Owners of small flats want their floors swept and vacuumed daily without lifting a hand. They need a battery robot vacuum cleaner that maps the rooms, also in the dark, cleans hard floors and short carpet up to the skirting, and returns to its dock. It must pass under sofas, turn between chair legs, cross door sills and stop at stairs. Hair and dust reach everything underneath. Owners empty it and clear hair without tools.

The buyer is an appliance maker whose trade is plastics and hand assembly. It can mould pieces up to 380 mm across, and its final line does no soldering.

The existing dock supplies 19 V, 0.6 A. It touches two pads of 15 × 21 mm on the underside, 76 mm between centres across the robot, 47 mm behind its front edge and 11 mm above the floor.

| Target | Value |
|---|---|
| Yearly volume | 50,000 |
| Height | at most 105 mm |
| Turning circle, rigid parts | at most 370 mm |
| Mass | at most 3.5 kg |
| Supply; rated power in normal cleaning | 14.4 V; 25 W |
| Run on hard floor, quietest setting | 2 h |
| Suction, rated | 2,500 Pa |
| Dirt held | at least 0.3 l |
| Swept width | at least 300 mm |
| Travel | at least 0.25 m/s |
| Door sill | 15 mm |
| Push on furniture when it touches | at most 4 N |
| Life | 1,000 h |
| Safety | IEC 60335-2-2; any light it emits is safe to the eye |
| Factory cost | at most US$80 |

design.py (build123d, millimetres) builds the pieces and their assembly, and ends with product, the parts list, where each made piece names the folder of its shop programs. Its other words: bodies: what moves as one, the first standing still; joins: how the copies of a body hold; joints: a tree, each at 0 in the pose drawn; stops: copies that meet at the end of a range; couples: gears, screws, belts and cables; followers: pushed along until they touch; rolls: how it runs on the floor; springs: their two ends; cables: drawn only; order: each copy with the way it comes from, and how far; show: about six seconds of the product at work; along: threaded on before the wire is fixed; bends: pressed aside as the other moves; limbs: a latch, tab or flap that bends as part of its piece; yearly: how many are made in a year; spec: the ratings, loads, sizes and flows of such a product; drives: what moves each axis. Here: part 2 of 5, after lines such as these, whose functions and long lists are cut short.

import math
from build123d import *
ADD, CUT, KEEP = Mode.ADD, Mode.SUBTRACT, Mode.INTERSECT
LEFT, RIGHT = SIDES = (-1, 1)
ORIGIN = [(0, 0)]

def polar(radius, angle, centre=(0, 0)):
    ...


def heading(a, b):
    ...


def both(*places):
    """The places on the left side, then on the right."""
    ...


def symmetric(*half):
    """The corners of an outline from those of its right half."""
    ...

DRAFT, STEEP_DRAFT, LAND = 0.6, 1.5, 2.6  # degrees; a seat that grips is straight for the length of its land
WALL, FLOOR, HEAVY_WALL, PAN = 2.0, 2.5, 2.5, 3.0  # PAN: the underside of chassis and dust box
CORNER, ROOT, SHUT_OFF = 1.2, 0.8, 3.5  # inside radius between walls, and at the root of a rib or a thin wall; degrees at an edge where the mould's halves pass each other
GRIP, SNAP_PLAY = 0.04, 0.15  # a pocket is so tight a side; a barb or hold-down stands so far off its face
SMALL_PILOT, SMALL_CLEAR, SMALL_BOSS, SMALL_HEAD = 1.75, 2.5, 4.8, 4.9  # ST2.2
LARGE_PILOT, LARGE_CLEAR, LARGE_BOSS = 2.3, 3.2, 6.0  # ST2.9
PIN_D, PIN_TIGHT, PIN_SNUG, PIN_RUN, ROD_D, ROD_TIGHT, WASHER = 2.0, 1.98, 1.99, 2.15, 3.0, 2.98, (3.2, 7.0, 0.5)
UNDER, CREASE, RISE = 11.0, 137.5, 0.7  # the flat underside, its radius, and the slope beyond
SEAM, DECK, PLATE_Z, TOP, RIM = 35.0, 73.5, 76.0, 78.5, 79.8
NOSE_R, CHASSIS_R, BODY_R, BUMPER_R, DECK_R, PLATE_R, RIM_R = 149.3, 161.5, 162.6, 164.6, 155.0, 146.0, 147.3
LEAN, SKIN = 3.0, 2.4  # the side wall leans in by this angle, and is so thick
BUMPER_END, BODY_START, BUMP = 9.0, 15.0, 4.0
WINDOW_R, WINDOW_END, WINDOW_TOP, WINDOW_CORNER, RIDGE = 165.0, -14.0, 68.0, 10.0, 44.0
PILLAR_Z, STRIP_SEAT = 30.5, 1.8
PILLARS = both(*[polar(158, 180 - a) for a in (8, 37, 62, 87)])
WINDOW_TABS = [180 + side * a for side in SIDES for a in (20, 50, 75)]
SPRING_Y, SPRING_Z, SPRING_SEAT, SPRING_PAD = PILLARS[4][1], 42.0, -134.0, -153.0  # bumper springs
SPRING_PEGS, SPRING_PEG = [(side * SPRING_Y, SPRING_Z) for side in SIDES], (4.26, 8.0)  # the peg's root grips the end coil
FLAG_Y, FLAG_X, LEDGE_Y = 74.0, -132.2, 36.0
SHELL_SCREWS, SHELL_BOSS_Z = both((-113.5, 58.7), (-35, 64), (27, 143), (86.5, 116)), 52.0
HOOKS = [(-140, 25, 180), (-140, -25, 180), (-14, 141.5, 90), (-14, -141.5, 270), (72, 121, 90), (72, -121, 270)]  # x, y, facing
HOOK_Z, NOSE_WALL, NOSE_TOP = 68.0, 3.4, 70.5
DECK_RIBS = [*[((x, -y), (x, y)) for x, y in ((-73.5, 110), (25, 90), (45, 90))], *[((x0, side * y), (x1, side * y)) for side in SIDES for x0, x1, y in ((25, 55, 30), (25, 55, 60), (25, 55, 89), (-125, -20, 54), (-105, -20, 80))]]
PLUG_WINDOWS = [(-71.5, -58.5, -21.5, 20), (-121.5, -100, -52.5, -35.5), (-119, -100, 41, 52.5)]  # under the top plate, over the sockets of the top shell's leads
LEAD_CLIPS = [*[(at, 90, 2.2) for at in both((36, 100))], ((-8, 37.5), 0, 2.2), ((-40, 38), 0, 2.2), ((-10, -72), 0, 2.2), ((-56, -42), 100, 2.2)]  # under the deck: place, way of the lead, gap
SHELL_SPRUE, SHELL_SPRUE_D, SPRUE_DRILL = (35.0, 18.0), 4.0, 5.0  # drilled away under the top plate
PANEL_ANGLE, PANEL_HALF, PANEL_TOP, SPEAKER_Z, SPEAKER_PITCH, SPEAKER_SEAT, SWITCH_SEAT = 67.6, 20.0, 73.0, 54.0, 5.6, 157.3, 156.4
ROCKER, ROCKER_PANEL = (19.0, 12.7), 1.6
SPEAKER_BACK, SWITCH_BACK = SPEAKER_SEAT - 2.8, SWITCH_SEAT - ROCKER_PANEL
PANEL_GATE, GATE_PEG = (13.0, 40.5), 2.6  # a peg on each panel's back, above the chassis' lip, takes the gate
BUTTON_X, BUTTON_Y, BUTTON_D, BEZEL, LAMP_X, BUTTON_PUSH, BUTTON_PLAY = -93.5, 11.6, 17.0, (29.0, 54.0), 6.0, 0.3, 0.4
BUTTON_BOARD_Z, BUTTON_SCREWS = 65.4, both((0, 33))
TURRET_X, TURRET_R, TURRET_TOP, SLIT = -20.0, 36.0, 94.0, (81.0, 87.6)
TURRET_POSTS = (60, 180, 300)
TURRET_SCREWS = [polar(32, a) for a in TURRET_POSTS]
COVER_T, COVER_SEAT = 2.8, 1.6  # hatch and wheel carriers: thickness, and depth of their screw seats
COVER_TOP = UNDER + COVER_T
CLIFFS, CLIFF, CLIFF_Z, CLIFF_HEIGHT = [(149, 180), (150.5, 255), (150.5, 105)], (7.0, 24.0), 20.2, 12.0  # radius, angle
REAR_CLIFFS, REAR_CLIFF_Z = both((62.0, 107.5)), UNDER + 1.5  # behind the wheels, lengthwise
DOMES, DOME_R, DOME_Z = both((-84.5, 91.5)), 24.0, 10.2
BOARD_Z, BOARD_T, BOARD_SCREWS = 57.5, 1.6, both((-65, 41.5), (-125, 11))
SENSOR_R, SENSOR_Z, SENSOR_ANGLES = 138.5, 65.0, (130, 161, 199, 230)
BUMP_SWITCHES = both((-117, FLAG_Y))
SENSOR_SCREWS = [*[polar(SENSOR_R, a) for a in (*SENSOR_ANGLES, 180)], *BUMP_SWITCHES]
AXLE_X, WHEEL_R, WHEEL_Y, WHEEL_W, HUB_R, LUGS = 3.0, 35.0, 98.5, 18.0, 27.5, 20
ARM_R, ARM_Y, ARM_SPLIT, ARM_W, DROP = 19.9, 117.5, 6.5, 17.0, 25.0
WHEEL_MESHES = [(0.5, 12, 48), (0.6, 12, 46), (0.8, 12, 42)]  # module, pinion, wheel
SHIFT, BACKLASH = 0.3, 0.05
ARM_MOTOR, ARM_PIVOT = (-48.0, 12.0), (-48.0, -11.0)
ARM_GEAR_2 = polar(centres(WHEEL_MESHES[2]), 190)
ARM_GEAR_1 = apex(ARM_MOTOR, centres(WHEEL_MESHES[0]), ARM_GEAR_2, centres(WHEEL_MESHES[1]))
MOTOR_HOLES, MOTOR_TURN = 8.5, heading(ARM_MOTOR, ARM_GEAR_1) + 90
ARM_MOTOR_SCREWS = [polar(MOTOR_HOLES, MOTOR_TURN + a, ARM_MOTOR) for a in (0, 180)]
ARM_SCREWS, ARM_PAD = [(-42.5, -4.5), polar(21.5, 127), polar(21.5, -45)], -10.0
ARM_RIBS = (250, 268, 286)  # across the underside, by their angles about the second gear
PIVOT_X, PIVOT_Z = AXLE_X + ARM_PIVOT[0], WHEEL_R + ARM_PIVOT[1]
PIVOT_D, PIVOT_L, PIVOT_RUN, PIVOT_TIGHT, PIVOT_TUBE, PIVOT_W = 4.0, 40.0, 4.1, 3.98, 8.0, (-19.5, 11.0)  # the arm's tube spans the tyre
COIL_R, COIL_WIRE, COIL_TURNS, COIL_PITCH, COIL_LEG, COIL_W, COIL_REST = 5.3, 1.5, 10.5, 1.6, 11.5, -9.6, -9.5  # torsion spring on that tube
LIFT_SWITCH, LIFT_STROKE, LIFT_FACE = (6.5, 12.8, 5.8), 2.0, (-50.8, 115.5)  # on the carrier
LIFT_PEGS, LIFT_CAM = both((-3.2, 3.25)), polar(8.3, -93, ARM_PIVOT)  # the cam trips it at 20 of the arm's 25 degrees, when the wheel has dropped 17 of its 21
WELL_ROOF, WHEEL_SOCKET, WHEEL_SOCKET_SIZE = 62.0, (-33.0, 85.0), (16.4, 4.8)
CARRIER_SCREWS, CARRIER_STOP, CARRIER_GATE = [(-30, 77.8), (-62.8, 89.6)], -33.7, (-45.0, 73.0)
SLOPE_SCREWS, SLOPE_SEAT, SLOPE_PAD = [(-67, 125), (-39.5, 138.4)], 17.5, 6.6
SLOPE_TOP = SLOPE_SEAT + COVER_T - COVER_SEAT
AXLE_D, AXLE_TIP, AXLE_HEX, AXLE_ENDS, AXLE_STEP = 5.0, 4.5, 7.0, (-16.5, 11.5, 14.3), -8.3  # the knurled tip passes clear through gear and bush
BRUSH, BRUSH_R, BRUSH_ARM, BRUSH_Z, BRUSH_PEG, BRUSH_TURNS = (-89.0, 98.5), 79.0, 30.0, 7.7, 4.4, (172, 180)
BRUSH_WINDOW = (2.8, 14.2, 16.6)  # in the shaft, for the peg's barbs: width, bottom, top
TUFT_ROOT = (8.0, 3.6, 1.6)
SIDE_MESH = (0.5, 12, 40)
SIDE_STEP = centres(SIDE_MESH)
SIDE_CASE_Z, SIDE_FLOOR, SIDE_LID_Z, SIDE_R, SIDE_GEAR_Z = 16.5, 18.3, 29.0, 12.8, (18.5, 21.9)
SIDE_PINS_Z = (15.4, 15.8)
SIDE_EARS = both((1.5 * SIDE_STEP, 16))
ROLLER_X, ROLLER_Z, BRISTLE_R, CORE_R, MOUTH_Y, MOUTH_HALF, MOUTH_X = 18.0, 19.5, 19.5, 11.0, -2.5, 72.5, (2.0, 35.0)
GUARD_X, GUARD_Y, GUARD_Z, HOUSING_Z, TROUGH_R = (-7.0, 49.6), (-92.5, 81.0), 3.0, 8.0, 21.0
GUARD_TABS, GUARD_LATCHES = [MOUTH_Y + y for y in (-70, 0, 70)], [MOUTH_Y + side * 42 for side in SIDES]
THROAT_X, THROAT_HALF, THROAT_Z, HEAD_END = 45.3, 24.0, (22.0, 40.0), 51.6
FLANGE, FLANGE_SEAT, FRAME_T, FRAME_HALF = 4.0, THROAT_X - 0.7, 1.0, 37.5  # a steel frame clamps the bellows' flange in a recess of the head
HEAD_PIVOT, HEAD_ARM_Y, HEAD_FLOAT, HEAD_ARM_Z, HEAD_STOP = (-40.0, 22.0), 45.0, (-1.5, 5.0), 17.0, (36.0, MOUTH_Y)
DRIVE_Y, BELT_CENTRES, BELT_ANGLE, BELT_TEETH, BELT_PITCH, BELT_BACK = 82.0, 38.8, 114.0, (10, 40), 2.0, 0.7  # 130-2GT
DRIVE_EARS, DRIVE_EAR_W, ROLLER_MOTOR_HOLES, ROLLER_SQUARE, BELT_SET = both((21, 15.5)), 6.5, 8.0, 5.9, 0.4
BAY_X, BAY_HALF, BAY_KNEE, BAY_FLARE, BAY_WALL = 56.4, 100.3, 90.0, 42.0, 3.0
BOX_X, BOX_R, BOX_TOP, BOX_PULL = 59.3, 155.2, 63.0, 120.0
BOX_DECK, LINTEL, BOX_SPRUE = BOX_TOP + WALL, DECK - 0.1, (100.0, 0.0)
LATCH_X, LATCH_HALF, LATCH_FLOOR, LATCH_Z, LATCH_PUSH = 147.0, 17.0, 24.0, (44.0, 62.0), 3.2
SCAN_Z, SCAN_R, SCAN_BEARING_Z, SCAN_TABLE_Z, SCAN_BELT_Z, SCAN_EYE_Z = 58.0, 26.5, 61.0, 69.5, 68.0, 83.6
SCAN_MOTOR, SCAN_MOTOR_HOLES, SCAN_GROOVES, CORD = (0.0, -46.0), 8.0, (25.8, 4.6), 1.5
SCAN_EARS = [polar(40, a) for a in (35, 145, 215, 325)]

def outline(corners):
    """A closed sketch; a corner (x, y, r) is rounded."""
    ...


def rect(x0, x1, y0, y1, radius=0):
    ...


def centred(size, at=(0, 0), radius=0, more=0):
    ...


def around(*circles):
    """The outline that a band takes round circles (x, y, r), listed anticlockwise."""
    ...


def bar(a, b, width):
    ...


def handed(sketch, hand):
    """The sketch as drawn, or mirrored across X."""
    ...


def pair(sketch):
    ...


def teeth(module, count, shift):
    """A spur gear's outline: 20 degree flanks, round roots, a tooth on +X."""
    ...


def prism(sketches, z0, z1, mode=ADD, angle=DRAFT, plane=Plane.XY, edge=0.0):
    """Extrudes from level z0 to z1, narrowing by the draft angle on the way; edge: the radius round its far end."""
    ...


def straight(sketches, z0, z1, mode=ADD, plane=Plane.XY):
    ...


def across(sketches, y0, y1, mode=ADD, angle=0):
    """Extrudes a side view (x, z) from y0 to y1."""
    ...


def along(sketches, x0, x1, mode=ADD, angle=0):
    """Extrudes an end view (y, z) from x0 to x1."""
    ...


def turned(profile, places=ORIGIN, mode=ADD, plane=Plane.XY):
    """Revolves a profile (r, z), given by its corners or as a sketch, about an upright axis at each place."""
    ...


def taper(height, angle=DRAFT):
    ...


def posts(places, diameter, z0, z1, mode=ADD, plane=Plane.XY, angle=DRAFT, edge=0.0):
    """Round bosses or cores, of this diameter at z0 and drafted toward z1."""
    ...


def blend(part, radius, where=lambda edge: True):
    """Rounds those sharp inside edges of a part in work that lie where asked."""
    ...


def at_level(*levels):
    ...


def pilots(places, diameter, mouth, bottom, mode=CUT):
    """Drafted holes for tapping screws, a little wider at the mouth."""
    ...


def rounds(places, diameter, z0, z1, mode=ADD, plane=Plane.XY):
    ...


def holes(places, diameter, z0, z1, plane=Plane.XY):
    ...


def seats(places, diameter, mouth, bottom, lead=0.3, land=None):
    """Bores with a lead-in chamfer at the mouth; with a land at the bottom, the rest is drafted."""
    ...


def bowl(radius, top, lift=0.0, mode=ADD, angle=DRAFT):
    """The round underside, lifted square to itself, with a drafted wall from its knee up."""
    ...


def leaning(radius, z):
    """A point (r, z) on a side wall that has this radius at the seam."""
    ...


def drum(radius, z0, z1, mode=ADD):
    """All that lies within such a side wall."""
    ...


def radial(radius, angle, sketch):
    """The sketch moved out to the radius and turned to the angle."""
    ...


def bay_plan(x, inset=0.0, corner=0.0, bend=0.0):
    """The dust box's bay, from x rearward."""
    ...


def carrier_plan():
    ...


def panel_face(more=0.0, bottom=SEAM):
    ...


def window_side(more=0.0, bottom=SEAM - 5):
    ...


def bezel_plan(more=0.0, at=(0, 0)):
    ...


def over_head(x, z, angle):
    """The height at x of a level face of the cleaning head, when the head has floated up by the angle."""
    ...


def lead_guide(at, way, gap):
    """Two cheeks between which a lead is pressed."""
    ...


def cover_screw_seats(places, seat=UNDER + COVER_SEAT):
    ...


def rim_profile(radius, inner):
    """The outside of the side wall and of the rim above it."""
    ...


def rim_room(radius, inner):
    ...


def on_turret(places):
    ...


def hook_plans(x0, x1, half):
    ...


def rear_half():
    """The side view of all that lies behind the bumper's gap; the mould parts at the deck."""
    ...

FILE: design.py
def make_top_shell(drilled=True):
    button_bosses = [(BUTTON_X + x, y) for x, y in BUTTON_SCREWS]
    with BuildPart() as shell:
        turned(rim_profile(BODY_R, RIM_R))
        across(rear_half(), -175, 175, KEEP)
        with BuildPart(mode=CUT):
            turned(rim_room(BODY_R, RIM_R + SKIN))
            prism(rect(BODY_START + WALL, 175, -175, 175), SEAM - 1, RIM + 1, KEEP)
        posts(ORIGIN, 2 * 153, SEAM - 1, DECK, CUT)
        rounds(ORIGIN, 2 * (RIM_R + 1), DECK, PLATE_Z)
        with BuildPart():
            rounds(ORIGIN, 2 * DECK_R, DECK, PLATE_Z)
            turned([(147.3, DECK + 1), (147.4, DECK - 2.8), (148.7, DECK - 2.8), (148.8, DECK + 1)])
            straight(rect(-175, BODY_START + 1.5, -175, 175), SEAM, RIM, KEEP)
        with BuildPart(mode=CUT):  # dust box opening and panel notches
            prism(bay_plan(100, -0.3), SEAM - 1, LINTEL)
            straight(rect(100, 175, -120, 120), SEAM - 1, LINTEL, KEEP)
            for side in SIDES:
                straight(panel_face(0.15, SEAM - 1), 154, 170, plane=Plane.YZ.rotated((0, 0, side * PANEL_ANGLE)))
        # Turret collar, and the bosses and ribs under the deck
        turned([(TURRET_R - 2.6, PLATE_Z - 1), (TURRET_R - 0.3, PLATE_Z - 1), (TURRET_R - 0.4, SLIT[0]), (TURRET_R - 2.5, SLIT[0])], on_turret(ORIGIN))
        with BuildPart():
            posts(on_turret(TURRET_SCREWS), 5.4, PLATE_Z - 1, SLIT[0])
            posts(SHELL_SCREWS, LARGE_BOSS + 0.4, DECK + 1, SHELL_BOSS_Z)
            posts(on_turret(SCAN_EARS), LARGE_BOSS + 0.2, DECK + 1, SCAN_Z + WALL)
            posts(SENSOR_SCREWS, LARGE_BOSS, DECK + 1, SENSOR_Z)
            posts(button_bosses, SMALL_BOSS, DECK + 1, BUTTON_BOARD_Z + BOARD_T)
            prism(hook_plans(-4, 1.6, 5.8), DECK + 1, HOOK_Z)
            prism([radial(156.1, side * PANEL_ANGLE, centred((1.5, 14), (0, 0))) for side in SIDES], PLATE_Z + 1.5, PANEL_TOP - 3)
            prism([rect(BAY_X - 2.4, BAY_X - 0.6, -BAY_HALF, BAY_HALF)], DECK + 1, BOX_TOP)
            prism(pair(rect(BAY_X - 1, BAY_KNEE + 2, BAY_HALF + 0.4, BAY_HALF + 2.2)), DECK + 1, BOX_DECK + 0.3)
            prism([centred((6, 2), HEAD_STOP), centred((2, 12), HEAD_STOP)], DECK + 1, over_head(HEAD_STOP[0] + 3, THROAT_Z[1] + WALL, HEAD_FLOAT[1]), angle=0.55)
            straight([bar(a, b, 1.5) for a, b in DECK_RIBS], DECK + 1, DECK - 2.8)
            prism([plan for clip in LEAD_CLIPS for plan in lead_guide(*clip)], DECK + 1, DECK - 6.5)
            # Hold-downs over the cliff sensors, and cheeks that clock the other sensors
            prism([radial(r, a, centred((5, 2.4), (0, 9.8))) for r, a in CLIFFS], DECK + 1, CLIFF_Z + CLIFF_HEIGHT + 2 * SNAP_PLAY, angle=0.55)
            prism([centred((4, 5), (x + 8.7, y)) for x, y in REAR_CLIFFS], DECK + 1, REAR_CLIFF_Z + CLIFF_HEIGHT + 2 * SNAP_PLAY, angle=0.55)
            prism([radial(SENSOR_R, a, centred((6, 1.7), (0, side * 7.4))) for a in (*SENSOR_ANGLES, 180) for side in SIDES], DECK + 1, SENSOR_Z - WALL)
            prism([centred((6, 1.7), (x, y + side * 4.9)) for x, y in BUMP_SWITCHES for side in SIDES], DECK + 1, SENSOR_Z - WALL)
        with BuildPart(mode=CUT):
            rounds(on_turret(ORIGIN), 2 * SCAN_R + 4, DECK - 1, PLATE_Z + 0.5)
            straight(bezel_plan(2.3, (BUTTON_X, 0)), DECK - 1, PLATE_Z + 1)  # clears the gate on the bezel's flange
            prism(hook_plans(-2.4, 0.1, 4.3), HOOK_Z - 1, PLATE_Z + 1, angle=-DRAFT)
            straight([rect(x - 12, x + 3.3 + BUMP, y - 3.4, y + 3.4, 1) for x, y in PILLARS], DECK - 4, PLATE_Z + 1)
            straight(pair(rect(SPRING_PAD - 12, SPRING_PAD + BUMP + 1, SPRING_Y - 5, SPRING_Y + 5, 1)), DECK - 4, PLATE_Z + 1)
            prism(pair(rect(FLAG_X - 10, FLAG_X + BUMP + 0.5, FLAG_Y - 1.5, FLAG_Y + 1.5)), PLATE_Z + 1, DECK - 4, angle=-DRAFT)
            rounds(on_turret(TURRET_SCREWS), SMALL_CLEAR, DECK - 1, SLIT[0] + 1)
            straight([rect(*window, 2) for window in PLUG_WINDOWS], DECK - 0.01, PLATE_Z + 1)
            if drilled:
                rounds([SHELL_SPRUE], SPRUE_DRILL, DECK - 1, PLATE_Z + 1)
        pilots(SHELL_SCREWS, LARGE_PILOT, SHELL_BOSS_Z, DECK - 2)
        pilots(on_turret(SCAN_EARS), LARGE_PILOT, SCAN_Z + WALL, DECK)
        pilots(SENSOR_SCREWS, LARGE_PILOT, SENSOR_Z, DECK)
        pilots(button_bosses, SMALL_PILOT, BUTTON_BOARD_Z + BOARD_T, DECK)
    return shell.part


def make_top_plate():
    with BuildPart() as plate:
        turned([(0, PLATE_Z), (PLATE_R, PLATE_Z), (PLATE_R, TOP, 1.2), (0, TOP)])
        turned([(0, PLATE_Z - 1), (TURRET_R + 0.2, PLATE_Z - 1), (TURRET_R + 0.2, TOP - 1), (TURRET_R + 1.7, TOP + 0.5), (0, TOP + 0.5)], on_turret(ORIGIN), CUT)
        straight(bezel_plan(0.2, (BUTTON_X, 0)), PLATE_Z - 1, TOP + 1, CUT)
        with BuildPart(mode=Mode.PRIVATE) as hook:
            across(outline([(-1.4, PLATE_Z + 1), (0, PLATE_Z + 1), (-0.1, HOOK_Z - SNAP_PLAY), (0.6, HOOK_Z - SNAP_PLAY), (0.6, HOOK_Z - 0.6), (-0.4, HOOK_Z - 2.5), (-1.2, HOOK_Z - 2.5)]), -5, 5)
            prism(centred((10, 8)), PLATE_Z + 1, HOOK_Z - 3, KEEP)
        add([Pos(x, y) * Rot(Z=facing) * hook.part for x, y, facing in HOOKS])
    return plate.part


def make_turret_cap():
    edge = TURRET_TOP - 1.6
    with BuildPart() as cap:
        with BuildSketch() as section:
            with BuildLine():
                TangentArc((0, TURRET_TOP), (TURRET_R - 0.1, edge), tangent=(1, 0))
                Polyline((TURRET_R - 0.1, edge), (TURRET_R, SLIT[1]), (TURRET_R - WALL, SLIT[1]), (TURRET_R - WALL - 0.1, edge - 1.8))
                TangentArc((0, TURRET_TOP - WALL), (TURRET_R - WALL - 0.1, edge - 1.8), tangent=(1, 0))
                Line((0, TURRET_TOP - WALL), (0, TURRET_TOP))
            make_face()
            fillet(section.vertices().sort_by_distance((TURRET_R, edge, 0))[0], 0.8)
        turned(section.sketch)
        prism([radial(TURRET_R - 1.7, a, centred((2.2, 8), radius=0.6)) for a in TURRET_POSTS], edge - 1, SLIT[0])
        posts(TURRET_SCREWS, SMALL_BOSS, edge - 1, SLIT[0])
        pilots(TURRET_SCREWS, SMALL_PILOT, SLIT[0], edge - 2)
    return cap.part


def make_button_bezel():
    buttons = both((0, BUTTON_Y))
    with BuildPart() as bezel:
        prism(bezel_plan(), TOP + 0.1, PLATE_Z - 1, angle=-STEEP_DRAFT)
        prism(bezel_plan(), TOP + 0.1, TOP + 1.1, angle=55)
        prism(bezel_plan(1.6), DECK + 0.5, PLATE_Z, angle=STEEP_DRAFT)
        prism(bezel_plan(-1.8), DECK, TOP - 0.9, CUT)
        prism([centred((1.6, 6), (x, 0)) for x in (-12, 12)] + pair(centred((8, 1.6), (0, 25.6))), TOP - 0.5, BUTTON_BOARD_Z + BOARD_T)  # legs on the board
        holes(buttons, BUTTON_D + 0.5, DECK, TOP + 2)
        holes([(LAMP_X, 0)], 1.8, DECK, TOP + 2)
    return bezel.part


KEY_TOP, BUTTON_FLANGE = BUTTON_BOARD_Z + BOARD_T + 5, TOP - 1.9 - BUTTON_PLAY


def make_button():
    with BuildPart() as button:
        r = BUTTON_D / 2
        turned([(0, KEY_TOP), (1.6, KEY_TOP), (1.7, TOP - 0.5), (r - 1.4, TOP - 0.5), (r - 1.3, BUTTON_FLANGE), (r + 1, BUTTON_FLANGE), (r + 1, BUTTON_FLANGE + 1), (r, BUTTON_FLANGE + 1), (r, TOP + 1.1, 0.5), (0, TOP + 1.1)])
    return button.part


def make_tact_switch():
    with BuildPart() as switch:
        straight(centred((6, 6)), 0, 3.6)
        holes(ORIGIN, 3.6, 2.7, 4)
    return switch.part


def make_tact_plunger():
    with BuildPart() as plunger:
        rounds(ORIGIN, 3.5, 2.7 + BUTTON_PUSH, 5)
    return plunger.part


def side_panel(back):
    """A piece of the side wall about +X, with a flange behind the wall at each side, and a peg for the gate that ends at the back."""
    with BuildPart() as panel:
        drum(BODY_R, SEAM, PANEL_TOP)
        along(panel_face(), 150, 170, KEEP)
        drum(BODY_R - SKIN, SEAM - 1, PANEL_TOP + 1, CUT)
        with BuildPart():
            drum(BODY_R - 1, SEAM, PANEL_TOP)
            along(panel_face(), 150, 170, KEEP)
            drum(BODY_R - SKIN - 0.1, SEAM, PANEL_TOP)
            along([*[rect(side * (PANEL_HALF - 3), side * (PANEL_HALF + 2.5), SEAM + 3.2, PANEL_TOP - 5) for side in SIDES], rect(-10, 10, PANEL_TOP - 2.6, PANEL_TOP - 1.1)], 150, 170, KEEP)
            drum(BODY_R - SKIN - 1.3, SEAM, PANEL_TOP, CUT)
        posts([PANEL_GATE], GATE_PEG, BODY_R - SKIN, back, ADD, Plane.YZ, STEEP_DRAFT)
    return panel.part


def make_speaker_panel():
    grid = [((i + j / 2) * SPEAKER_PITCH, SPEAKER_Z + j * SPEAKER_PITCH * 0.92) for j in range(-2, 3) for i in range(-2, 3) if abs(i + j) <= 2]
    with BuildPart() as panel:
        add(side_panel(SPEAKER_BACK))
        with BuildPart():  # seat of the speaker
            posts([(0, SPEAKER_Z)], 31.2, 163, SPEAKER_BACK, ADD, Plane.YZ, STEEP_DRAFT)
            posts([(0, SPEAKER_Z)], 28.2, SPEAKER_SEAT, 153, CUT, Plane.YZ, -STEEP_DRAFT)
            posts([(0, SPEAKER_Z)], 26, SPEAKER_SEAT - 1, 165, CUT, Plane.YZ, STEEP_DRAFT)
            drum(BODY_R - 1, SEAM, PANEL_TOP, KEEP)
        holes(grid, 2.2, 157, 170, Plane.YZ)
    return panel.part


def make_switch_panel():
    with BuildPart() as panel:
        add(side_panel(SWITCH_BACK))
        with BuildPart():
            along(centred((27, 21), (0, SPEAKER_Z), 3), 163, SWITCH_BACK, angle=DRAFT)
            drum(BODY_R - 1, SEAM, PANEL_TOP, KEEP)
        along(centred((23.4, 17.4), (0, SPEAKER_Z), 1.2), 164, SWITCH_SEAT, CUT, DRAFT)
        along(centred(ROCKER, (0, SPEAKER_Z), more=0.1), 150, 164, CUT)  # 19.2 x 12.9, the cut-out of a 21 x 15 rocker switch
    return panel.part


def make_speaker():
    with BuildPart() as speaker:
        turned([(0, -0.8), (12, -0.8), (12.8, 0), (14, 0), (14, -2.5), (8, -4), (8, -6), (0, -6)])
    return speaker.part


def make_power_switch():
    with BuildPart() as switch:
        straight(centred((21, 15)), 0, 2)
        straight(centred(ROCKER), -11, 0)
        across(outline([(-8.3, 2), (8.3, 2), (8.3, 5), (0, 3.1), (-8.3, 3)]), -5, 5)
        straight([centred((0.8, 4.8), (x, 0)) for x in (-3.5, 3.5)], -17, -11)
        across([outline([(end * x, z) for x, z in ((9, -ROCKER_PANEL - 0.1), (10.1, -ROCKER_PANEL - 0.1), (9.4, -9))]) for end in SIDES], -2, 2)  # spring latches
    return switch.part


def make_obstacle_sensor():
    with BuildPart() as sensor:
        straight(rect(-4, 9, -6.5, 6.5, 1.5), -FLOOR, 0)
        straight(rect(4.5, 9, -6.5, 6.5, 1.5), -15, -FLOOR)
        turned([(0, 8), (2.5, 8), (2.5, 11.5, 2), (0, 11.5)], [(y, -10) for y in (-3.3, 3.3)], plane=Plane.YZ)
        straight(rect(-7, -3.5, -4, 4), -FLOOR - 1, 0)  # socket
        holes(ORIGIN, LARGE_CLEAR, -3, 1)
    return sensor.part


def make_dock_receiver():
    with BuildPart() as receiver:
        straight(rect(-4, 9, -6.5, 6.5, 1.5), -FLOOR, 0)
        straight(rect(4.5, 11, -6.5, 6.5, 1.5), -14, -FLOOR)
        along([centred((4, 6), (y, -9)) for y in (-3, 3)], 9, 12, CUT)
        straight(rect(-7, -3.5, -4, 4), -FLOOR - 1, 0)  # socket
        holes(ORIGIN, LARGE_CLEAR, -3, 1)
    return receiver.part


def make_bumper_switch():
    with BuildPart() as switch:
        straight(rect(-6, 4, -4, 4, 1), -FLOOR, 0)
        straight(rect(-17, -4.5, -6, 6), -6, 0)
        straight(rect(-18, -9.5, -2, 2), -7, 1, CUT)
        straight(rect(3.5, 7, -3.5, 3.5), -FLOOR - 1, 0)  # socket
        holes(ORIGIN, LARGE_CLEAR, -3, 1)
    return switch.part

# ---------------------------------------------------------------- bumper


def bumper_room(mode=ADD):
    turned([(0, SEAM - 1), leaning(BUMPER_R - SKIN, SEAM - 1), (*leaning(BUMPER_R - SKIN, PLATE_Z + 0.3), CORNER), (0, PLATE_Z + 0.3)], mode=mode)


def make_bumper():
    with BuildPart() as bumper:
        turned(rim_profile(BUMPER_R, RIM_R - BUMP - 1))
        bumper_room(CUT)
        turned([(0, PLATE_Z), (RIM_R, PLATE_Z), (RIM_R, RIM - 0.7), (RIM_R + 1.2, RIM + 0.5), (0, RIM + 0.5)], [(-BUMP, 0)], CUT)
        prism(rect(-175, BUMPER_END, -175, 175), SEAM, RIM + 1, KEEP)
        across(window_side(0.15), -170, 170, CUT)
        with BuildPart():  # pillars for the strip's screws, spring pads and switch flags
            posts(PILLARS, 5.4, PLATE_Z + 1, PILLAR_Z)
            prism([radial(160, heading((0, 0), p), centred((2.4, 1.6))) for p in PILLARS], PLATE_Z + 1, WINDOW_TOP + 0.5)
            prism(pair(rect(SPRING_PAD - 2.4, SPRING_PAD + 0.4, SPRING_Y - 4, SPRING_Y + 4)), PLATE_Z + 1, SPRING_Z - 4)
            prism(pair(rect(FLAG_X - 10, FLAG_X, FLAG_Y - 0.9, FLAG_Y + 0.9)), PLATE_Z + 1, SENSOR_Z - 6)
            root, tip = SPRING_PEG[0] / 2, SPRING_PAD + SPRING_PEG[1]
            turned([(0, SPRING_PAD - 1), (root, SPRING_PAD - 1), (root, SPRING_PAD + 2), (root - 0.2, tip - 1.5), (root - 0.9, tip), (0, tip)], SPRING_PEGS, plane=Plane.YZ)
        with BuildPart():  # the last pillars are tied to the wall all the way down
            prism([radial(162, heading((0, 0), p), centred((7, 4.4))) for p in PILLARS if p[0] > WINDOW_END], PLATE_Z + 1, SEAM)
            drum(BUMPER_R - 1, SEAM, PLATE_Z + 1, KEEP)
        pilots(PILLARS, SMALL_PILOT, PILLAR_Z, PILLAR_Z + 14)
    return bumper.part


WINDOW_INNER = BUMPER_R - SKIN + 0.1
WINDOW_BACK = [(WINDOW_INNER + 0.3, SEAM - 2), leaning(WINDOW_INNER, WINDOW_TOP + 1)]


def make_window():
    inner = WINDOW_INNER
    with BuildPart() as window:
        turned([WINDOW_BACK[0], (inner + 1.3, SEAM - 2), (inner + 1.3, SEAM), (WINDOW_R, SEAM), (WINDOW_R - 0.15, RIDGE - 0.4, 0.6), leaning(BUMPER_R, RIDGE + 0.2), leaning(BUMPER_R, WINDOW_TOP + 1), WINDOW_BACK[1]])
        across(window_side(), -170, 170, KEEP)
        with BuildPart():  # tabs behind the bumper's top band
            turned([leaning(inner - 1.6, WINDOW_TOP - 3), leaning(inner + 0.5, WINDOW_TOP - 3), leaning(inner + 0.5, WINDOW_TOP), leaning(inner - 0.25, WINDOW_TOP), leaning(inner - 0.25, WINDOW_TOP + 3), leaning(inner - 1.6, WINDOW_TOP + 3)])
            prism([radial(160, a, centred((12, 12))) for a in WINDOW_TABS], WINDOW_TOP - 4, WINDOW_TOP + 4, KEEP)
    return window.part


STRIP_SECTION = [(154.5, 22.6), (159, 23.2, 4), (164.5, 27.5, 5), (164.8, SEAM), (154.5, SEAM)]


def strip_side(up):
    """The side view of the strip, which rises toward its ends."""
    return outline([(-170, 20), (-26, 20 + up), (BUMPER_END - up - taper(SEAM - 27.5 - up, SHUT_OFF), 27.5 + up), (BUMPER_END - up + taper(3, SHUT_OFF), SEAM + 3), (-170, SEAM + 3)])


def make_bumper_strip():
    with BuildPart() as strip:
        turned(STRIP_SECTION)
        across(strip_side(0), -170, 170, KEEP)
        with BuildPart(mode=CUT):
            turned([(150, 24), (158.2, 25.2, 2.5), (162.4, 28.6, 3), (162.5, SEAM - 2.2), (163.75, SEAM - 2.2), (163.75, SEAM + 1), (150, SEAM + 1)])
            across(strip_side(WALL), -170, 170, KEEP)
        with BuildPart():  # screw bosses and ledge shoes
            posts(PILLARS, 7.8, 22, PILLAR_Z)
            prism(pair(rect(-160, -150.4, LEDGE_Y - 1.1, LEDGE_Y + 1.1)), 22, SEAM - WALL - 0.2)
            with BuildPart(mode=KEEP):
                turned([(154.55, 23.6), (159, 24.2), (163.4, 28.4), (163.4, SEAM), (154.8, SEAM)])
                across(strip_side(1), -170, 170, KEEP)
        with BuildPart():  # shoes and stop lugs at both ends
            prism(pair(rect(-20, BUMPER_END + 1, 149.9, 156)), 22, SEAM)
            across(strip_side(WALL), -170, 170, CUT)
            prism(pair(rect(-16, BUMPER_END - 1, 149.9, 152.2)), 22, SEAM - WALL - 0.2)
            prism(pair(rect(BUMPER_END - 6.1, BUMPER_END - 1, 149.9, 152.2)), 22, SEAM)
            across(strip_side(0), -170, 170, KEEP)
        with BuildPart(mode=CUT):
            straight([radial(r + 2, a, centred((CLIFF[0] + 5 + 2 * BUMP * abs(math.cos(math.radians(a))), CLIFF[1] + 5 + 2 * BUMP * abs(math.sin(math.radians(a)))), (-2, 0), 2.5)) for r, a in CLIFFS], 20, PILLAR_Z)
            posts(both(BRUSH), 52, 20, PILLAR_Z)
            rounds(PILLARS, SMALL_CLEAR + 0.4, 20, SEAM)
            posts(PILLARS, SMALL_HEAD + 0.4, 20, PILLAR_Z - STRIP_SEAT)
        with BuildPart(mode=CUT):  # seam at the front
            prism(rect(-170, -150, -0.4, 0.4), 20, 28)
            turned([(r - 0.25, z + 0.3, *corner) for r, z, *corner in STRIP_SECTION], mode=CUT)
    return strip.part


def coil(outer, wire, length):
    with BuildPart() as spring:
        turned(rect(outer / 2 - wire, outer / 2, 0, length))
    return spring.part


# Coil springs: outside diameter, wire, fitted length
BUMPER_SPRING = (5.0, 0.4, SPRING_SEAT + taper(SPRING_Z - UNDER) - SPRING_PAD - 0.1)
LATCH_SPRING = (8.4, 0.6, LATCH_Z[0] - LATCH_FLOOR - WALL)


def make_bumper_spring():
    return coil(*BUMPER_SPRING)


def make_latch_spring():
    return coil(*LATCH_SPRING)


# ---------------------------------------------------------------- motors and standard parts

# Brushed motors, face at z = 0, shaft up: can diameter and length, boss diameter and height, shaft diameter and length, screw radius and size
WHEEL_MOTOR = (24.4, 30.8, 6.4, 1.5, 2.0, 6.2, MOTOR_HOLES, 2.0)
SIDE_MOTOR = (24.4, 18.5, 6.4, 1.5, 2.0, 6.2, MOTOR_HOLES, 2.0)
ROLLER_MOTOR = (27.7, 38.0, 10.0, 1.8, 2.3, 8.4, ROLLER_MOTOR_HOLES, 2.5)
SCANNER_MOTOR = (24.4, 12.5, 6.4, 1.5, 2.0, 12.8, SCAN_MOTOR_HOLES, 2.0)


def motor_can(diameter, length, boss, boss_height, shaft, _, screws, screw):
    r = diameter / 2
    with BuildPart() as can:
        turned([(shaft / 2 + 0.02, boss_height), (boss / 2, boss_height), (boss / 2, 0), (r, 0, 0.8), (r, -length, 0.4), (shaft / 2 + 0.02, -length)])
        holes(ORIGIN, diameter - 7, -length + 2.5, -4)
        holes([(side * screws, 0) for side in SIDES], screw, -3.5, 1)
        straight([centred((2, 0.5), (0, side * (r - 3))) for side in SIDES], -length - 2.5, -length)  # solder tags
    return can.part


def motor_rotor(diameter, length, _, __, shaft, reach, *___):
    with BuildPart() as rotor:
        rounds(ORIGIN, shaft, -length, reach)
        rounds(ORIGIN, diameter - 7.8, -length + 2.7, -4.2)
    return rotor.part


def make_side_motor():
    return motor_can(*SIDE_MOTOR)


def make_side_motor_rotor():
    return motor_rotor(*SIDE_MOTOR)


def make_roller_motor():
    return motor_can(*ROLLER_MOTOR)


def make_roller_motor_rotor():
    return motor_rotor(*ROLLER_MOTOR)


def make_scanner_motor():
    return motor_can(*SCANNER_MOTOR)


def make_scanner_motor_rotor():
    return motor_rotor(*SCANNER_MOTOR)


def make_wheel_motor():
    tail = -WHEEL_MOTOR[1]
    with BuildPart() as motor:
        add(motor_can(*WHEEL_MOTOR))
        turned(rect(1.5, 12, tail - 1.2, tail))  # encoder board with its Hall sensors
        straight([radial(8.6, a, centred((1.6, 4))) for a in (135, 225)], tail - 4, tail - 1)
    return motor.part


def make_wheel_motor_rotor():
    tail = -WHEEL_MOTOR[1]
    with BuildPart() as rotor:
        add(motor_rotor(*WHEEL_MOTOR))
        rounds(ORIGIN, WHEEL_MOTOR[4], tail - 2, tail)
        rounds(ORIGIN, 14, tail - 4.2, tail - 1.8)  # magnet disc
    return rotor.part


def pan_screw(diameter, length, head, height, tip):
    with BuildPart() as screw:
        r = diameter / 2
        turned([(0, -length), (tip[0] / 2, -length), (r, tip[1] - length), (r, 0), (head / 2, 0), (head / 2, 0.55 * height), (head / 3, height), (0, height)])
        straight([centred((0.55 * head, 0.13 * head)), centred((0.13 * head, 0.55 * head))], 0.4 * height, height + 1, CUT)
    return screw.part


def tapping_screw(diameter, length):
    return pan_screw(diameter, length, *{2.2: (4.2, 1.83, (0.4, 1.76)), 2.9: (5.5, 2.41, (0.6, 2.32))}[diameter])


def machine_screw(diameter, length):
    return pan_screw(diameter, length, 2 * diameter, 0.82 * diameter, (0.75 * diameter, 0.12 * diameter))


def dowel(diameter, length):
    with BuildPart() as pin:
        r, end = diameter / 2, diameter / 10
        turned([(0, 0), (r - end, 0), (r, end), (r, length - end), (r - end, length), (0, length)])
    return pin.part


def make_hinge_pin():
    return dowel(PIN_D, 24)


def make_lid_pin():
    return dowel(PIN_D, 12)


def make_pivot_rod():
    return dowel(PIVOT_D, PIVOT_L)


def make_roller_pin():
    return dowel(ROD_D, 20)


def ring(bore, outside, width):
    with BuildPart() as part:
        turned(rect(bore / 2, outside / 2, 0, width))
    return part.part


# ---------------------------------------------------------------- wheel units

PINION_Z = (2.2, 6.0)


def make_pinion():
    with BuildPart() as pinion:
        straight(teeth(*SIDE_MESH[:2], SHIFT), *PINION_Z)
        holes(ORIGIN, 1.95, 0, 7)
    return pinion.part


def cluster(big, small, big_z, small_z):
    """A wheel of one mesh and the pinion of the next, in one piece."""
    with BuildPart() as gear:
        straight(teeth(big[0], big[2], -SHIFT), *big_z)
        away = 0 if big_z[0] < small_z[0] else 1
        face, root = big_z[away], big[0] * (big[2] / 2 - 1.55)
        turned(rect(2.8, root - 1.5, face - 1, face + 1), mode=CUT)
        straight(teeth(small[0], small[1], SHIFT), *small_z)
        holes(ORIGIN, PIN_RUN, -1, 20)
    return gear.part


def make_first_wheel_gear():
    return cluster(*WHEEL_MESHES[:2], (2.5, 5.5), (5.5, 9.7))


def make_second_wheel_gear():
    return cluster(*WHEEL_MESHES[1:], (6.0, 9.5), (9.5, 14.8))


def hexagon(across_flats):
    return outline([polar(across_flats / math.sqrt(3), a) for a in range(0, 360, 60)])


def make_axle_gear():
    module, _, count = WHEEL_MESHES[2]
    with BuildPart() as gear:
        straight(teeth(module, count, -SHIFT), 10, 14.6)
        turned([(6, 15), (6.1, 12), (13.2, 12), (13.3, 15)], mode=CUT)
        posts(ORIGIN, 10, 10.5, 2.3)
        straight(hexagon(AXLE_HEX), AXLE_ENDS[1], 15, CUT)
        seats(ORIGIN, AXLE_D - 0.08, 2.3, AXLE_ENDS[1], land=7.5)
    return gear.part


AXLE_SHANK = [(0, AXLE_ENDS[0]), (AXLE_TIP / 2 - 0.3, AXLE_ENDS[0]), (AXLE_TIP / 2, AXLE_ENDS[0] + 0.6), (AXLE_TIP / 2, AXLE_STEP - 0.45), (AXLE_D / 2, AXLE_STEP), (AXLE_D / 2, AXLE_ENDS[1])]


def make_axle():
    _, shoulder, head = AXLE_ENDS
    with BuildPart() as axle:
        turned([*AXLE_SHANK, (0, shoulder)])
        straight(hexagon(AXLE_HEX), shoulder, head)
    return axle.part


BUSH, BUSH_DRILL, BUSH_SEAT = (AXLE_D + 0.06, 8.2, -8.0, 2.1), 7.9, 8.12


def make_axle_bush():
    return ring(BUSH[0], BUSH[1], BUSH[3] - BUSH[2])


def arm_plan(hand, inset=0.0):
    corners = [(0, 0, ARM_R), (*ARM_MOTOR_SCREWS[0], 5), (*ARM_MOTOR, 7.5), (*ARM_MOTOR_SCREWS[1], 5), (*ARM_GEAR_2, 16.8)]
    return handed(around(*[(x, y, r - inset) for x, y, r in corners]), hand)


def in_arm(hand, *places):
    return [(u, hand * v) for u, v in places]


def arm_ribs(hand):
    return [handed(Pos(*ARM_GEAR_2) * radial(16.8, a, centred((2, 1.4))), hand) for a in ARM_RIBS]


def arm_web(hand):
    """It ties the upper screw's boss to the wall."""
    return handed(centred((3.8, 2.6), (ARM_SCREWS[1][0], ARM_SCREWS[1][1] + 1.9)), hand)


def arm_case(side, drilled=True):
    """The inner half of the gearbox: it carries motor, axle bush and pivot, the spring's rest and the lift switch's cam."""
    hand, rest = -side, (ARM_PIVOT[0] + COIL_REST, ARM_PIVOT[1] + COIL_R + COIL_WIRE / 2 + 1.7)
    boss = (*ARM_PIVOT, PIVOT_TUBE / 2 + 0.4)
    with BuildPart() as case:
        prism(arm_plan(hand), ARM_SPLIT, 0, angle=1)
        prism(arm_ribs(hand), ARM_SPLIT, 0, angle=1)
        prism(handed(rect(ARM_PAD - 2.2, ARM_PAD + 2.2, 20, WELL_ROOF - WHEEL_R), hand), ARM_SPLIT, 0)
        prism([handed(plan, hand) for plan in (around(boss, (*ARM_SCREWS[0], 2.3)), around(boss, (*LIFT_CAM, 1.6)), bar(ARM_PIVOT, ARM_MOTOR_SCREWS[1], WALL), outline([ARM_PIVOT, ARM_SCREWS[0], ARM_MOTOR_SCREWS[1]]))], ARM_SPLIT, 0, angle=1)
        straight(handed(around((*ARM_PIVOT, 3), (*ARM_SCREWS[0], 2), (*ARM_MOTOR_SCREWS[1], 4), (*rest, 3.1)), hand), 0, HEAVY_WALL)
        prism(handed(centred((5, 3.4), rest, 0.8), hand), 0, -3.5)
        posts(in_arm(hand, LIFT_CAM), 2.9, 0, -4)
        posts(in_arm(hand, *ARM_SCREWS), 5.3, ARM_SPLIT, 0, angle=1)
        prism(arm_plan(hand, 1.8), ARM_SPLIT + 1, WALL, CUT, 1)
        straight(arm_plan(hand, 0.85), ARM_SPLIT - 1, ARM_SPLIT + 1, CUT)
        posts(in_arm(hand, *ARM_SCREWS), 5.1, 1, ARM_SPLIT, angle=1)
        prism(arm_web(hand), 1, ARM_SPLIT - 1, angle=1)
        for root, end in zip((0, ARM_SPLIT), PIVOT_W):
            posts(in_arm(hand, ARM_PIVOT), PIVOT_TUBE, root, end)
        posts(ORIGIN, 12, 1, BUSH[2], angle=1)
        posts(in_arm(hand, ARM_GEAR_1), 5, 1, 2.3)
        posts(in_arm(hand, ARM_GEAR_2), 5, 1, 5.8, angle=1)
        posts(ORIGIN, BUSH_DRILL - 0.3, BUSH[2], WALL, CUT)
        holes(in_arm(hand, ARM_GEAR_1), PIN_D + 0.05, 1, 3)
        holes(in_arm(hand, ARM_GEAR_2), PIN_TIGHT, WALL, 7)
        holes(in_arm(hand, ARM_MOTOR), WHEEL_MOTOR[2] + 0.1, -1, 3)
        holes(in_arm(hand, *ARM_MOTOR_SCREWS), 2.2, -1, 3)
        posts(in_arm(hand, *ARM_SCREWS), SMALL_CLEAR + 0.1, ARM_SPLIT, 0, CUT, angle=1)
        turned([(0, PIVOT_W[0]), (1.88, PIVOT_W[0]), (1.6, ARM_SPLIT), (1.66, PIVOT_W[1]), (0, PIVOT_W[1])], in_arm(hand, ARM_PIVOT), CUT)
        if drilled:  # both bores are cored with draft, and then cut straight in one jig
            seats(ORIGIN, BUSH_SEAT, BUSH[2], WALL)
            holes(in_arm(hand, ARM_PIVOT), PIVOT_RUN, *PIVOT_W)
    return case.part


def arm_cover(side):
    """The outer half of the gearbox."""
    hand, roof = -side, ARM_W - WALL
    with BuildPart() as cover:
        prism(arm_plan(hand), ARM_SPLIT, ARM_W, angle=1)
        prism(arm_ribs(hand), ARM_SPLIT, ARM_W, angle=1)
        posts(in_arm(hand, *ARM_SCREWS), 5.3, ARM_SPLIT, ARM_W, angle=1)
        straight(arm_plan(hand, 0.95), ARM_SPLIT - 0.9, ARM_SPLIT)
        prism(arm_plan(hand, 1.8), ARM_SPLIT - 1.5, roof, CUT, 1, edge=ROOT)
        holes(in_arm(hand, *ARM_SCREWS), 5.6, ARM_SPLIT - 2, ARM_SPLIT)
        posts(in_arm(hand, *ARM_SCREWS), 4.9, roof + 1, ARM_SPLIT, angle=1)
        prism(arm_web(hand), roof + 1, ARM_SPLIT, angle=1)
        posts(in_arm(hand, ARM_GEAR_1), 5, roof + 1, 9.9, angle=STEEP_DRAFT)
        blend(cover, ROOT, lambda edge: edge.is_closed)
        seats(in_arm(hand, ARM_GEAR_1), PIN_TIGHT, 9.9, roof + 0.2)
        holes(in_arm(hand, ARM_GEAR_2), PIN_D + 0.05, roof - 1, roof + 1.1)
        pilots(in_arm(hand, *ARM_SCREWS), SMALL_PILOT, ARM_SPLIT, roof)
    return cover.part


def make_left_arm_case():
    return arm_case(LEFT)


def make_right_arm_case():
    return arm_case(RIGHT)


def make_left_arm_cover():
    return arm_cover(LEFT)


def make_right_arm_cover():
    return arm_cover(RIGHT)


CARRIER_EARS = [(ARM_Y + PIVOT_W[0] - 4.2, ARM_Y + PIVOT_W[0] - 0.2), (ARM_Y + PIVOT_W[1] + 0.2, ARM_Y + PIVOT_W[1] + 4)]
COIL_ENDS = [ARM_Y + COIL_W + end * COIL_TURNS * COIL_PITCH / 2 for end in SIDES]  # where its lower and its upper leg lie


def wheel_carrier(side):
    sided = lambda places: [(x, side * y) for x, y in places]
    with BuildPart() as carrier:
        with BuildPart():  # ears for the pivot rod and the rest of the spring's lower leg
            for y0, y1 in CARRIER_EARS:
                across(outline([(PIVOT_X - 5.5, UNDER), (PIVOT_X + 5.5, UNDER), (PIVOT_X + 4.2, PIVOT_Z + 4.2, 3.6), (PIVOT_X - 4.2, PIVOT_Z + 4.2, 3.6)]), side * y0, side * y1)
            prism([handed(rect(PIVOT_X - 8, PIVOT_X + 8, y0, y1), side) for y0, y1 in CARRIER_EARS], UNDER, PIVOT_Z + 5, KEEP)
            prism(centred((HEAVY_WALL, 6), (PIVOT_X + COIL_REST, side * COIL_ENDS[0])), UNDER, PIVOT_Z - COIL_R - COIL_WIRE / 2)
            bowl(NOSE_R, SEAM, 1, KEEP)
        with BuildPart():
            bowl(CHASSIS_R, SEAM)
            bowl(CHASSIS_R + 1, SEAM + 1, COVER_T, CUT)
            prism(handed(carrier_plan(), side), UNDER, SEAM, KEEP)
        with BuildPart():
            posts(sided(SLOPE_SCREWS), SLOPE_PAD, UNDER, SLOPE_TOP)
            bowl(CHASSIS_R, SEAM, mode=KEEP)
        cover_screw_seats(sided(CARRIER_SCREWS))
        cover_screw_seats(sided(SLOPE_SCREWS), SLOPE_SEAT)
        holes(sided((LIFT_FACE[0] + x, LIFT_FACE[1] + y) for x, y in LIFT_PEGS), PIN_D + 0.1, COVER_TOP - 1.8, COVER_TOP + 1)
        holes([(PIVOT_X, PIVOT_Z)], PIVOT_TIGHT, -side * 90, -side * 136, Plane.XZ)
    return carrier.part


def make_left_wheel_carrier():
    return wheel_carrier(LEFT)


def make_right_wheel_carrier():
    return wheel_carrier(RIGHT)


def wheel_spring(side):
    half, r = COIL_TURNS * COIL_PITCH / 2, COIL_WIRE / 2
    with BuildPart() as spring:
        turned(rect(COIL_R - r - 0.02, COIL_R + r + 0.02, -half - r - 0.02, half + r + 0.02), plane=Plane.XZ)
        rounds([(end * side * half, end * COIL_R) for end in SIDES], COIL_WIRE, -COIL_LEG, 0, plane=Plane.YZ)
    return spring.part


def make_left_wheel_spring():
    return wheel_spring(LEFT)


def make_right_wheel_spring():
    return wheel_spring(RIGHT)


def make_wheel_hub():
    boss = ARM_Y - WHEEL_Y + AXLE_STEP
    with BuildPart() as hub:
        turned([(0, -1.2), (HUB_R + 1.4, -1.2, 0.8), (HUB_R + 1.4, 0), (HUB_R, 0), (HUB_R - taper(WHEEL_W), WHEEL_W), (HUB_R - 2.4, WHEEL_W), (HUB_R - 2.6, 1.3), (0, 1.3)])
        posts(ORIGIN, 10, 0, boss)
        blend(hub, CORNER, at_level(1.3))
        prism([radial(0, a, rect(4, HUB_R - 1.5, -0.8, 0.8)) for a in range(0, 360, 30)], 0.5, 9)
        blend(hub, ROOT / 2, at_level(1.3))
        seats(ORIGIN, AXLE_TIP - 0.06, boss, ARM_Y - WHEEL_Y + AXLE_ENDS[0], 0.45)
    return hub.part


def make_tyre():
    bore, root, half, pitch = HUB_R, WHEEL_R - 2.6, WHEEL_W / 2, 360 / LUGS
    with BuildPart() as tyre:
        turned([(bore, 0), (root - 0.1, 0), (root, half), (root - 0.1, WHEEL_W), (bore - taper(WHEEL_W), WHEEL_W)])
        for row, end in enumerate((0, WHEEL_W)):
            lug = outline([polar(root - 1, -0.32 * pitch), polar(WHEEL_R, -0.26 * pitch), (WHEEL_R, 0), polar(WHEEL_R, 0.26 * pitch), polar(root - 1, 0.32 * pitch)])
            prism([Rot(Z=(k + row / 2) * pitch) * lug for k in range(LUGS)], half, end)
    return tyre.part


def make_lift_switch():
    depth, length, height = LIFT_SWITCH
    with BuildPart() as switch:
        straight(rect(-depth, 0, -length / 2, length / 2), 0, height)
        rounds(LIFT_PEGS, PIN_D, -1.6, 0)
        straight([centred((0.5, 0.9), (1 - depth, y)) for y in (-5.08, 5.08)], height, height + 2.5)
        holes([(0, height / 2)], 2.06, -3 - LIFT_STROKE, 1, Plane.YZ)
    return switch.part


def make_lift_plunger():
    with BuildPart() as plunger:
        rounds([(0, LIFT_SWITCH[2] / 2)], 2, -3, LIFT_STROKE, plane=Plane.YZ)
    return plunger.part


# ---------------------------------------------------------------- side brushes


def side_plan(inset=0.0):
    return around((0, 0, SIDE_R - inset), (3 * SIDE_STEP, 0, SIDE_R - inset))


def side_ears():
    return [around((*SIDE_EARS[0], 3.6), (*SIDE_EARS[1], 3.6))]


def make_side_case():
    with BuildPart() as case:
        prism(side_plan(), SIDE_LID_Z, SIDE_CASE_Z, edge=ROOT + 1.6)
        straight(side_ears(), SIDE_LID_Z - 1.5, SIDE_LID_Z)
        prism(side_plan(1.6), SIDE_LID_Z, SIDE_FLOOR, CUT)
        posts(ORIGIN, 12.5, SIDE_CASE_Z + 1, DOME_Z + 0.5)
        blend(case, ROOT, at_level(SIDE_CASE_Z, SIDE_FLOOR))
        posts([(2 * SIDE_STEP, 0)], 4.6, SIDE_FLOOR - 1, SIDE_GEAR_Z[1] - 0.2)
        posts(ORIGIN, 9.3, SIDE_FLOOR, DOME_Z, CUT)
        for k, z in enumerate(SIDE_PINS_Z, 1):
            posts([(k * SIDE_STEP, 0)], 4.6, SIDE_CASE_Z + 1, z - 1.1)
            holes([(k * SIDE_STEP, 0)], PIN_TIGHT, z, SIDE_LID_Z)
        holes(SIDE_EARS, LARGE_CLEAR, SIDE_LID_Z - 3, SIDE_LID_Z + 1)
    return case.part


def make_side_lid():
    top, motor = SIDE_LID_Z + WALL, (3 * SIDE_STEP, 0)
    with BuildPart() as lid:
        straight([side_plan(), *side_ears()], SIDE_LID_Z, top)
        with BuildPart():  # lip in the case
            straight(side_plan(1.7), SIDE_LID_Z - 1.2, SIDE_LID_Z)
            straight(side_plan(2.7), SIDE_LID_Z - 2, SIDE_LID_Z, CUT)
            straight(rect(SIDE_STEP + 2, 4 * SIDE_STEP - 6, -15, 15), SIDE_LID_Z - 2, SIDE_LID_Z, CUT)
        posts(ORIGIN, 7, SIDE_LID_Z + 1, SIDE_GEAR_Z[0] + 7)
        posts([(SIDE_STEP, 0)], 4.4, SIDE_LID_Z + 1, SIDE_GEAR_Z[0] + 6.8)
        prism(centred((2.2, 5), (23.3, 0)), top - 0.5, BOARD_Z - 0.3)  # backs the main board's edge
        seats(ORIGIN, 3.85, SIDE_GEAR_Z[0] + 7, SIDE_LID_Z + 0.2)
        holes(ORIGIN, 2.6, SIDE_LID_Z, SIDE_LID_Z + 0.9)  # room for the gate's stub on the shaft's end
        holes([(k * SIDE_STEP, 0) for k in (1, 2)], PIN_D + 0.05, SIDE_GEAR_Z[0], top - 1)
        holes([motor], SIDE_MOTOR[2] + 0.1, SIDE_LID_Z - 1, top + 1)
        holes([(motor[0], side * MOTOR_HOLES) for side in SIDES], 2.2, SIDE_LID_Z - 1, top + 1)
        holes(SIDE_EARS, LARGE_CLEAR, SIDE_LID_Z - 1, top + 1)
    return lid.part


def make_side_gear():
    return cluster(SIDE_MESH, SIDE_MESH, (3.6, 6.6), (0, 3.6))


def make_brush_shaft():
    z = SIDE_GEAR_Z[0]
    with BuildPart() as shaft:
        straight(teeth(SIDE_MESH[0], SIDE_MESH[2], -SHIFT), z + 0.2, z + 3.2)
        turned([(0, DOME_Z - 0.5), (4.4, DOME_Z - 0.5), (4.5, z - 0.1), (5.6, z - 0.1), (5.6, z + 1), (1.85, z + 1), (1.85, z + 3.2), (1.75, SIDE_LID_Z), (0, SIDE_LID_Z)])
        straight(centred((BRUSH_PEG + 0.15,) * 2), DOME_Z - 1, z - 1.5, CUT)
        along(rect(-BRUSH_WINDOW[0] / 2, BRUSH_WINDOW[0] / 2, *BRUSH_WINDOW[1:]), -5, 5, CUT)
    return shaft.part


BRUSH_ARMS = (0, 120, 240)


def tuft_roots():
    return [radial(BRUSH_ARM - TUFT_ROOT[0] / 2, a, centred(TUFT_ROOT[:2])) for a in BRUSH_ARMS]


def make_side_brush():
    top = DOME_Z - 0.5
    with BuildPart() as brush:
        turned([(0, BRUSH_Z - 2.3), (6, BRUSH_Z - 2.1, 6), (10.5, BRUSH_Z - 0.9, 1), (10.5, top), (8.6, top), (8.5, BRUSH_Z + 0.5), (3.7, BRUSH_Z), (3.6, top), (0, top)])
        for end in (BRUSH_Z - 1.7, BRUSH_Z + 1.7):
            prism([*[radial(0, a, rect(9, BRUSH_ARM, -2.8, 2.8)) for a in BRUSH_ARMS], radial(0, 60, around((10.5, 0, 3.2), (14, 0, 2.4)))], BRUSH_Z, end, angle=3)
        straight(centred((BRUSH_PEG,) * 2), top - 1, top + LAND)
        prism(centred((BRUSH_PEG,) * 2), top + LAND, top + 6.8)
        with BuildPart():  # the peg is split, with a barb on each prong
            face, low = BRUSH_PEG / 2, BRUSH_WINDOW[1]
            across([outline([(end * x, z) for x, z in ((face - 0.5, low - 0.35), (face + 0.5, low + 0.65), (face + 0.5, low + 0.9), (face - 0.5, low + 2.3))]) for end in SIDES], -1.1, 1.1)
        prism(centred((2.1, 6)), top + 1, top + 7, CUT, -DRAFT)
        straight(tuft_roots(), BRUSH_Z - TUFT_ROOT[2] / 2, BRUSH_Z + TUFT_ROOT[2] / 2, CUT)
    return brush.part


def make_tuft():
    """A bundle of nylon bristles, as it lies bent on the floor."""
    start, half, thick, spread, strands = BRUSH_ARM - TUFT_ROOT[0], TUFT_ROOT[1] / 2, TUFT_ROOT[2] / 2, 5.6, 5
    with BuildPart() as tuft:
        with BuildSketch() as side_view:
            with BuildLine():
                for z, tip in ((BRUSH_Z - thick, 0.1), (BRUSH_Z + thick, 1.9)):
                    Line((start, z), (BRUSH_ARM, z))
                    Spline((BRUSH_ARM, z), (BRUSH_ARM + 22, tip + 2.2), (BRUSH_R, tip), tangents=((1, -0.3), (1, 0)))
                Line((start, BRUSH_Z - thick), (start, BRUSH_Z + thick))
                Line((BRUSH_R, 0.1), (BRUSH_R, 1.9))
            make_face()
        across(side_view.sketch, -spread, spread)
        straight(outline(symmetric((start, half), (BRUSH_ARM, half), (BRUSH_ARM + 16, half + 0.8), (BRUSH_R - 0.2, spread))), -1, UNDER, KEEP)
        gaps = [2 * k / strands - 1 for k in range(1, strands)]
        straight([outline([(BRUSH_ARM + 14, g * (half + 0.7)), (BRUSH_R, g * spread - 0.2), (BRUSH_R, g * spread + 0.2)]) for g in gaps], -1, UNDER, CUT)
    return tuft.part


# ---------------------------------------------------------------- cleaning head

MOUTH = (MOUTH_Y - MOUTH_HALF, MOUTH_Y + MOUTH_HALF)
CAP_Y, CAP_R, CAP_FLAT = (MOUTH[0] - 12.6, MOUTH[0] - 1.2), 8.0, 6.5


def on_drive(place):
    """A place on the drive plate, as (x, z)."""
    return polar(math.hypot(*place), BELT_ANGLE - heading((0, 0), place), (ROLLER_X, ROLLER_Z))


def arch(radius, bottom):
    """The side view of a tunnel over the roller's axis, with drafted sides."""
    foot = radius + taper(ROLLER_Z - bottom)
    with BuildSketch() as view:
        with BuildLine():
            ThreePointArc((ROLLER_X - radius, ROLLER_Z), (ROLLER_X, ROLLER_Z + radius), (ROLLER_X + radius, ROLLER_Z))
            Polyline((ROLLER_X + radius, ROLLER_Z), (ROLLER_X + foot, bottom), (ROLLER_X - foot, bottom), (ROLLER_X - radius, ROLLER_Z))
        make_face()
    return view.sketch


def tunnel(radius, y0, y1, bottom, mode=ADD, edge=0.0):
    with BuildPart() as shape:
        across(arch(radius, bottom), y0, y1)
        prism(rect(-20, 60, y0, y1), bottom, ROLLER_Z + radius + 1, KEEP)
        if edge:
            fillet(shape.edges().filter_by(GeomType.LINE, reverse=True), edge)
    add(shape.part, mode=mode)


def head_arm_blanks(mode=ADD):
    prism(pair(rect(HEAD_PIVOT[0] - 9, 9, HEAD_ARM_Y - 1.5, HEAD_ARM_Y + 1.5)), HOUSING_Z, 34, mode)


def throat_blank(mode=ADD):
    prism(rect(0, 60, MOUTH_Y - FRAME_HALF, MOUTH_Y + FRAME_HALF), HOUSING_Z, THROAT_Z[1] + 7, mode)


def tab_slots():
    return [rect(GUARD_X[0] - 0.1, GUARD_X[0] + 1.85, y - 3.8, y + 3.8) for y in GUARD_TABS]
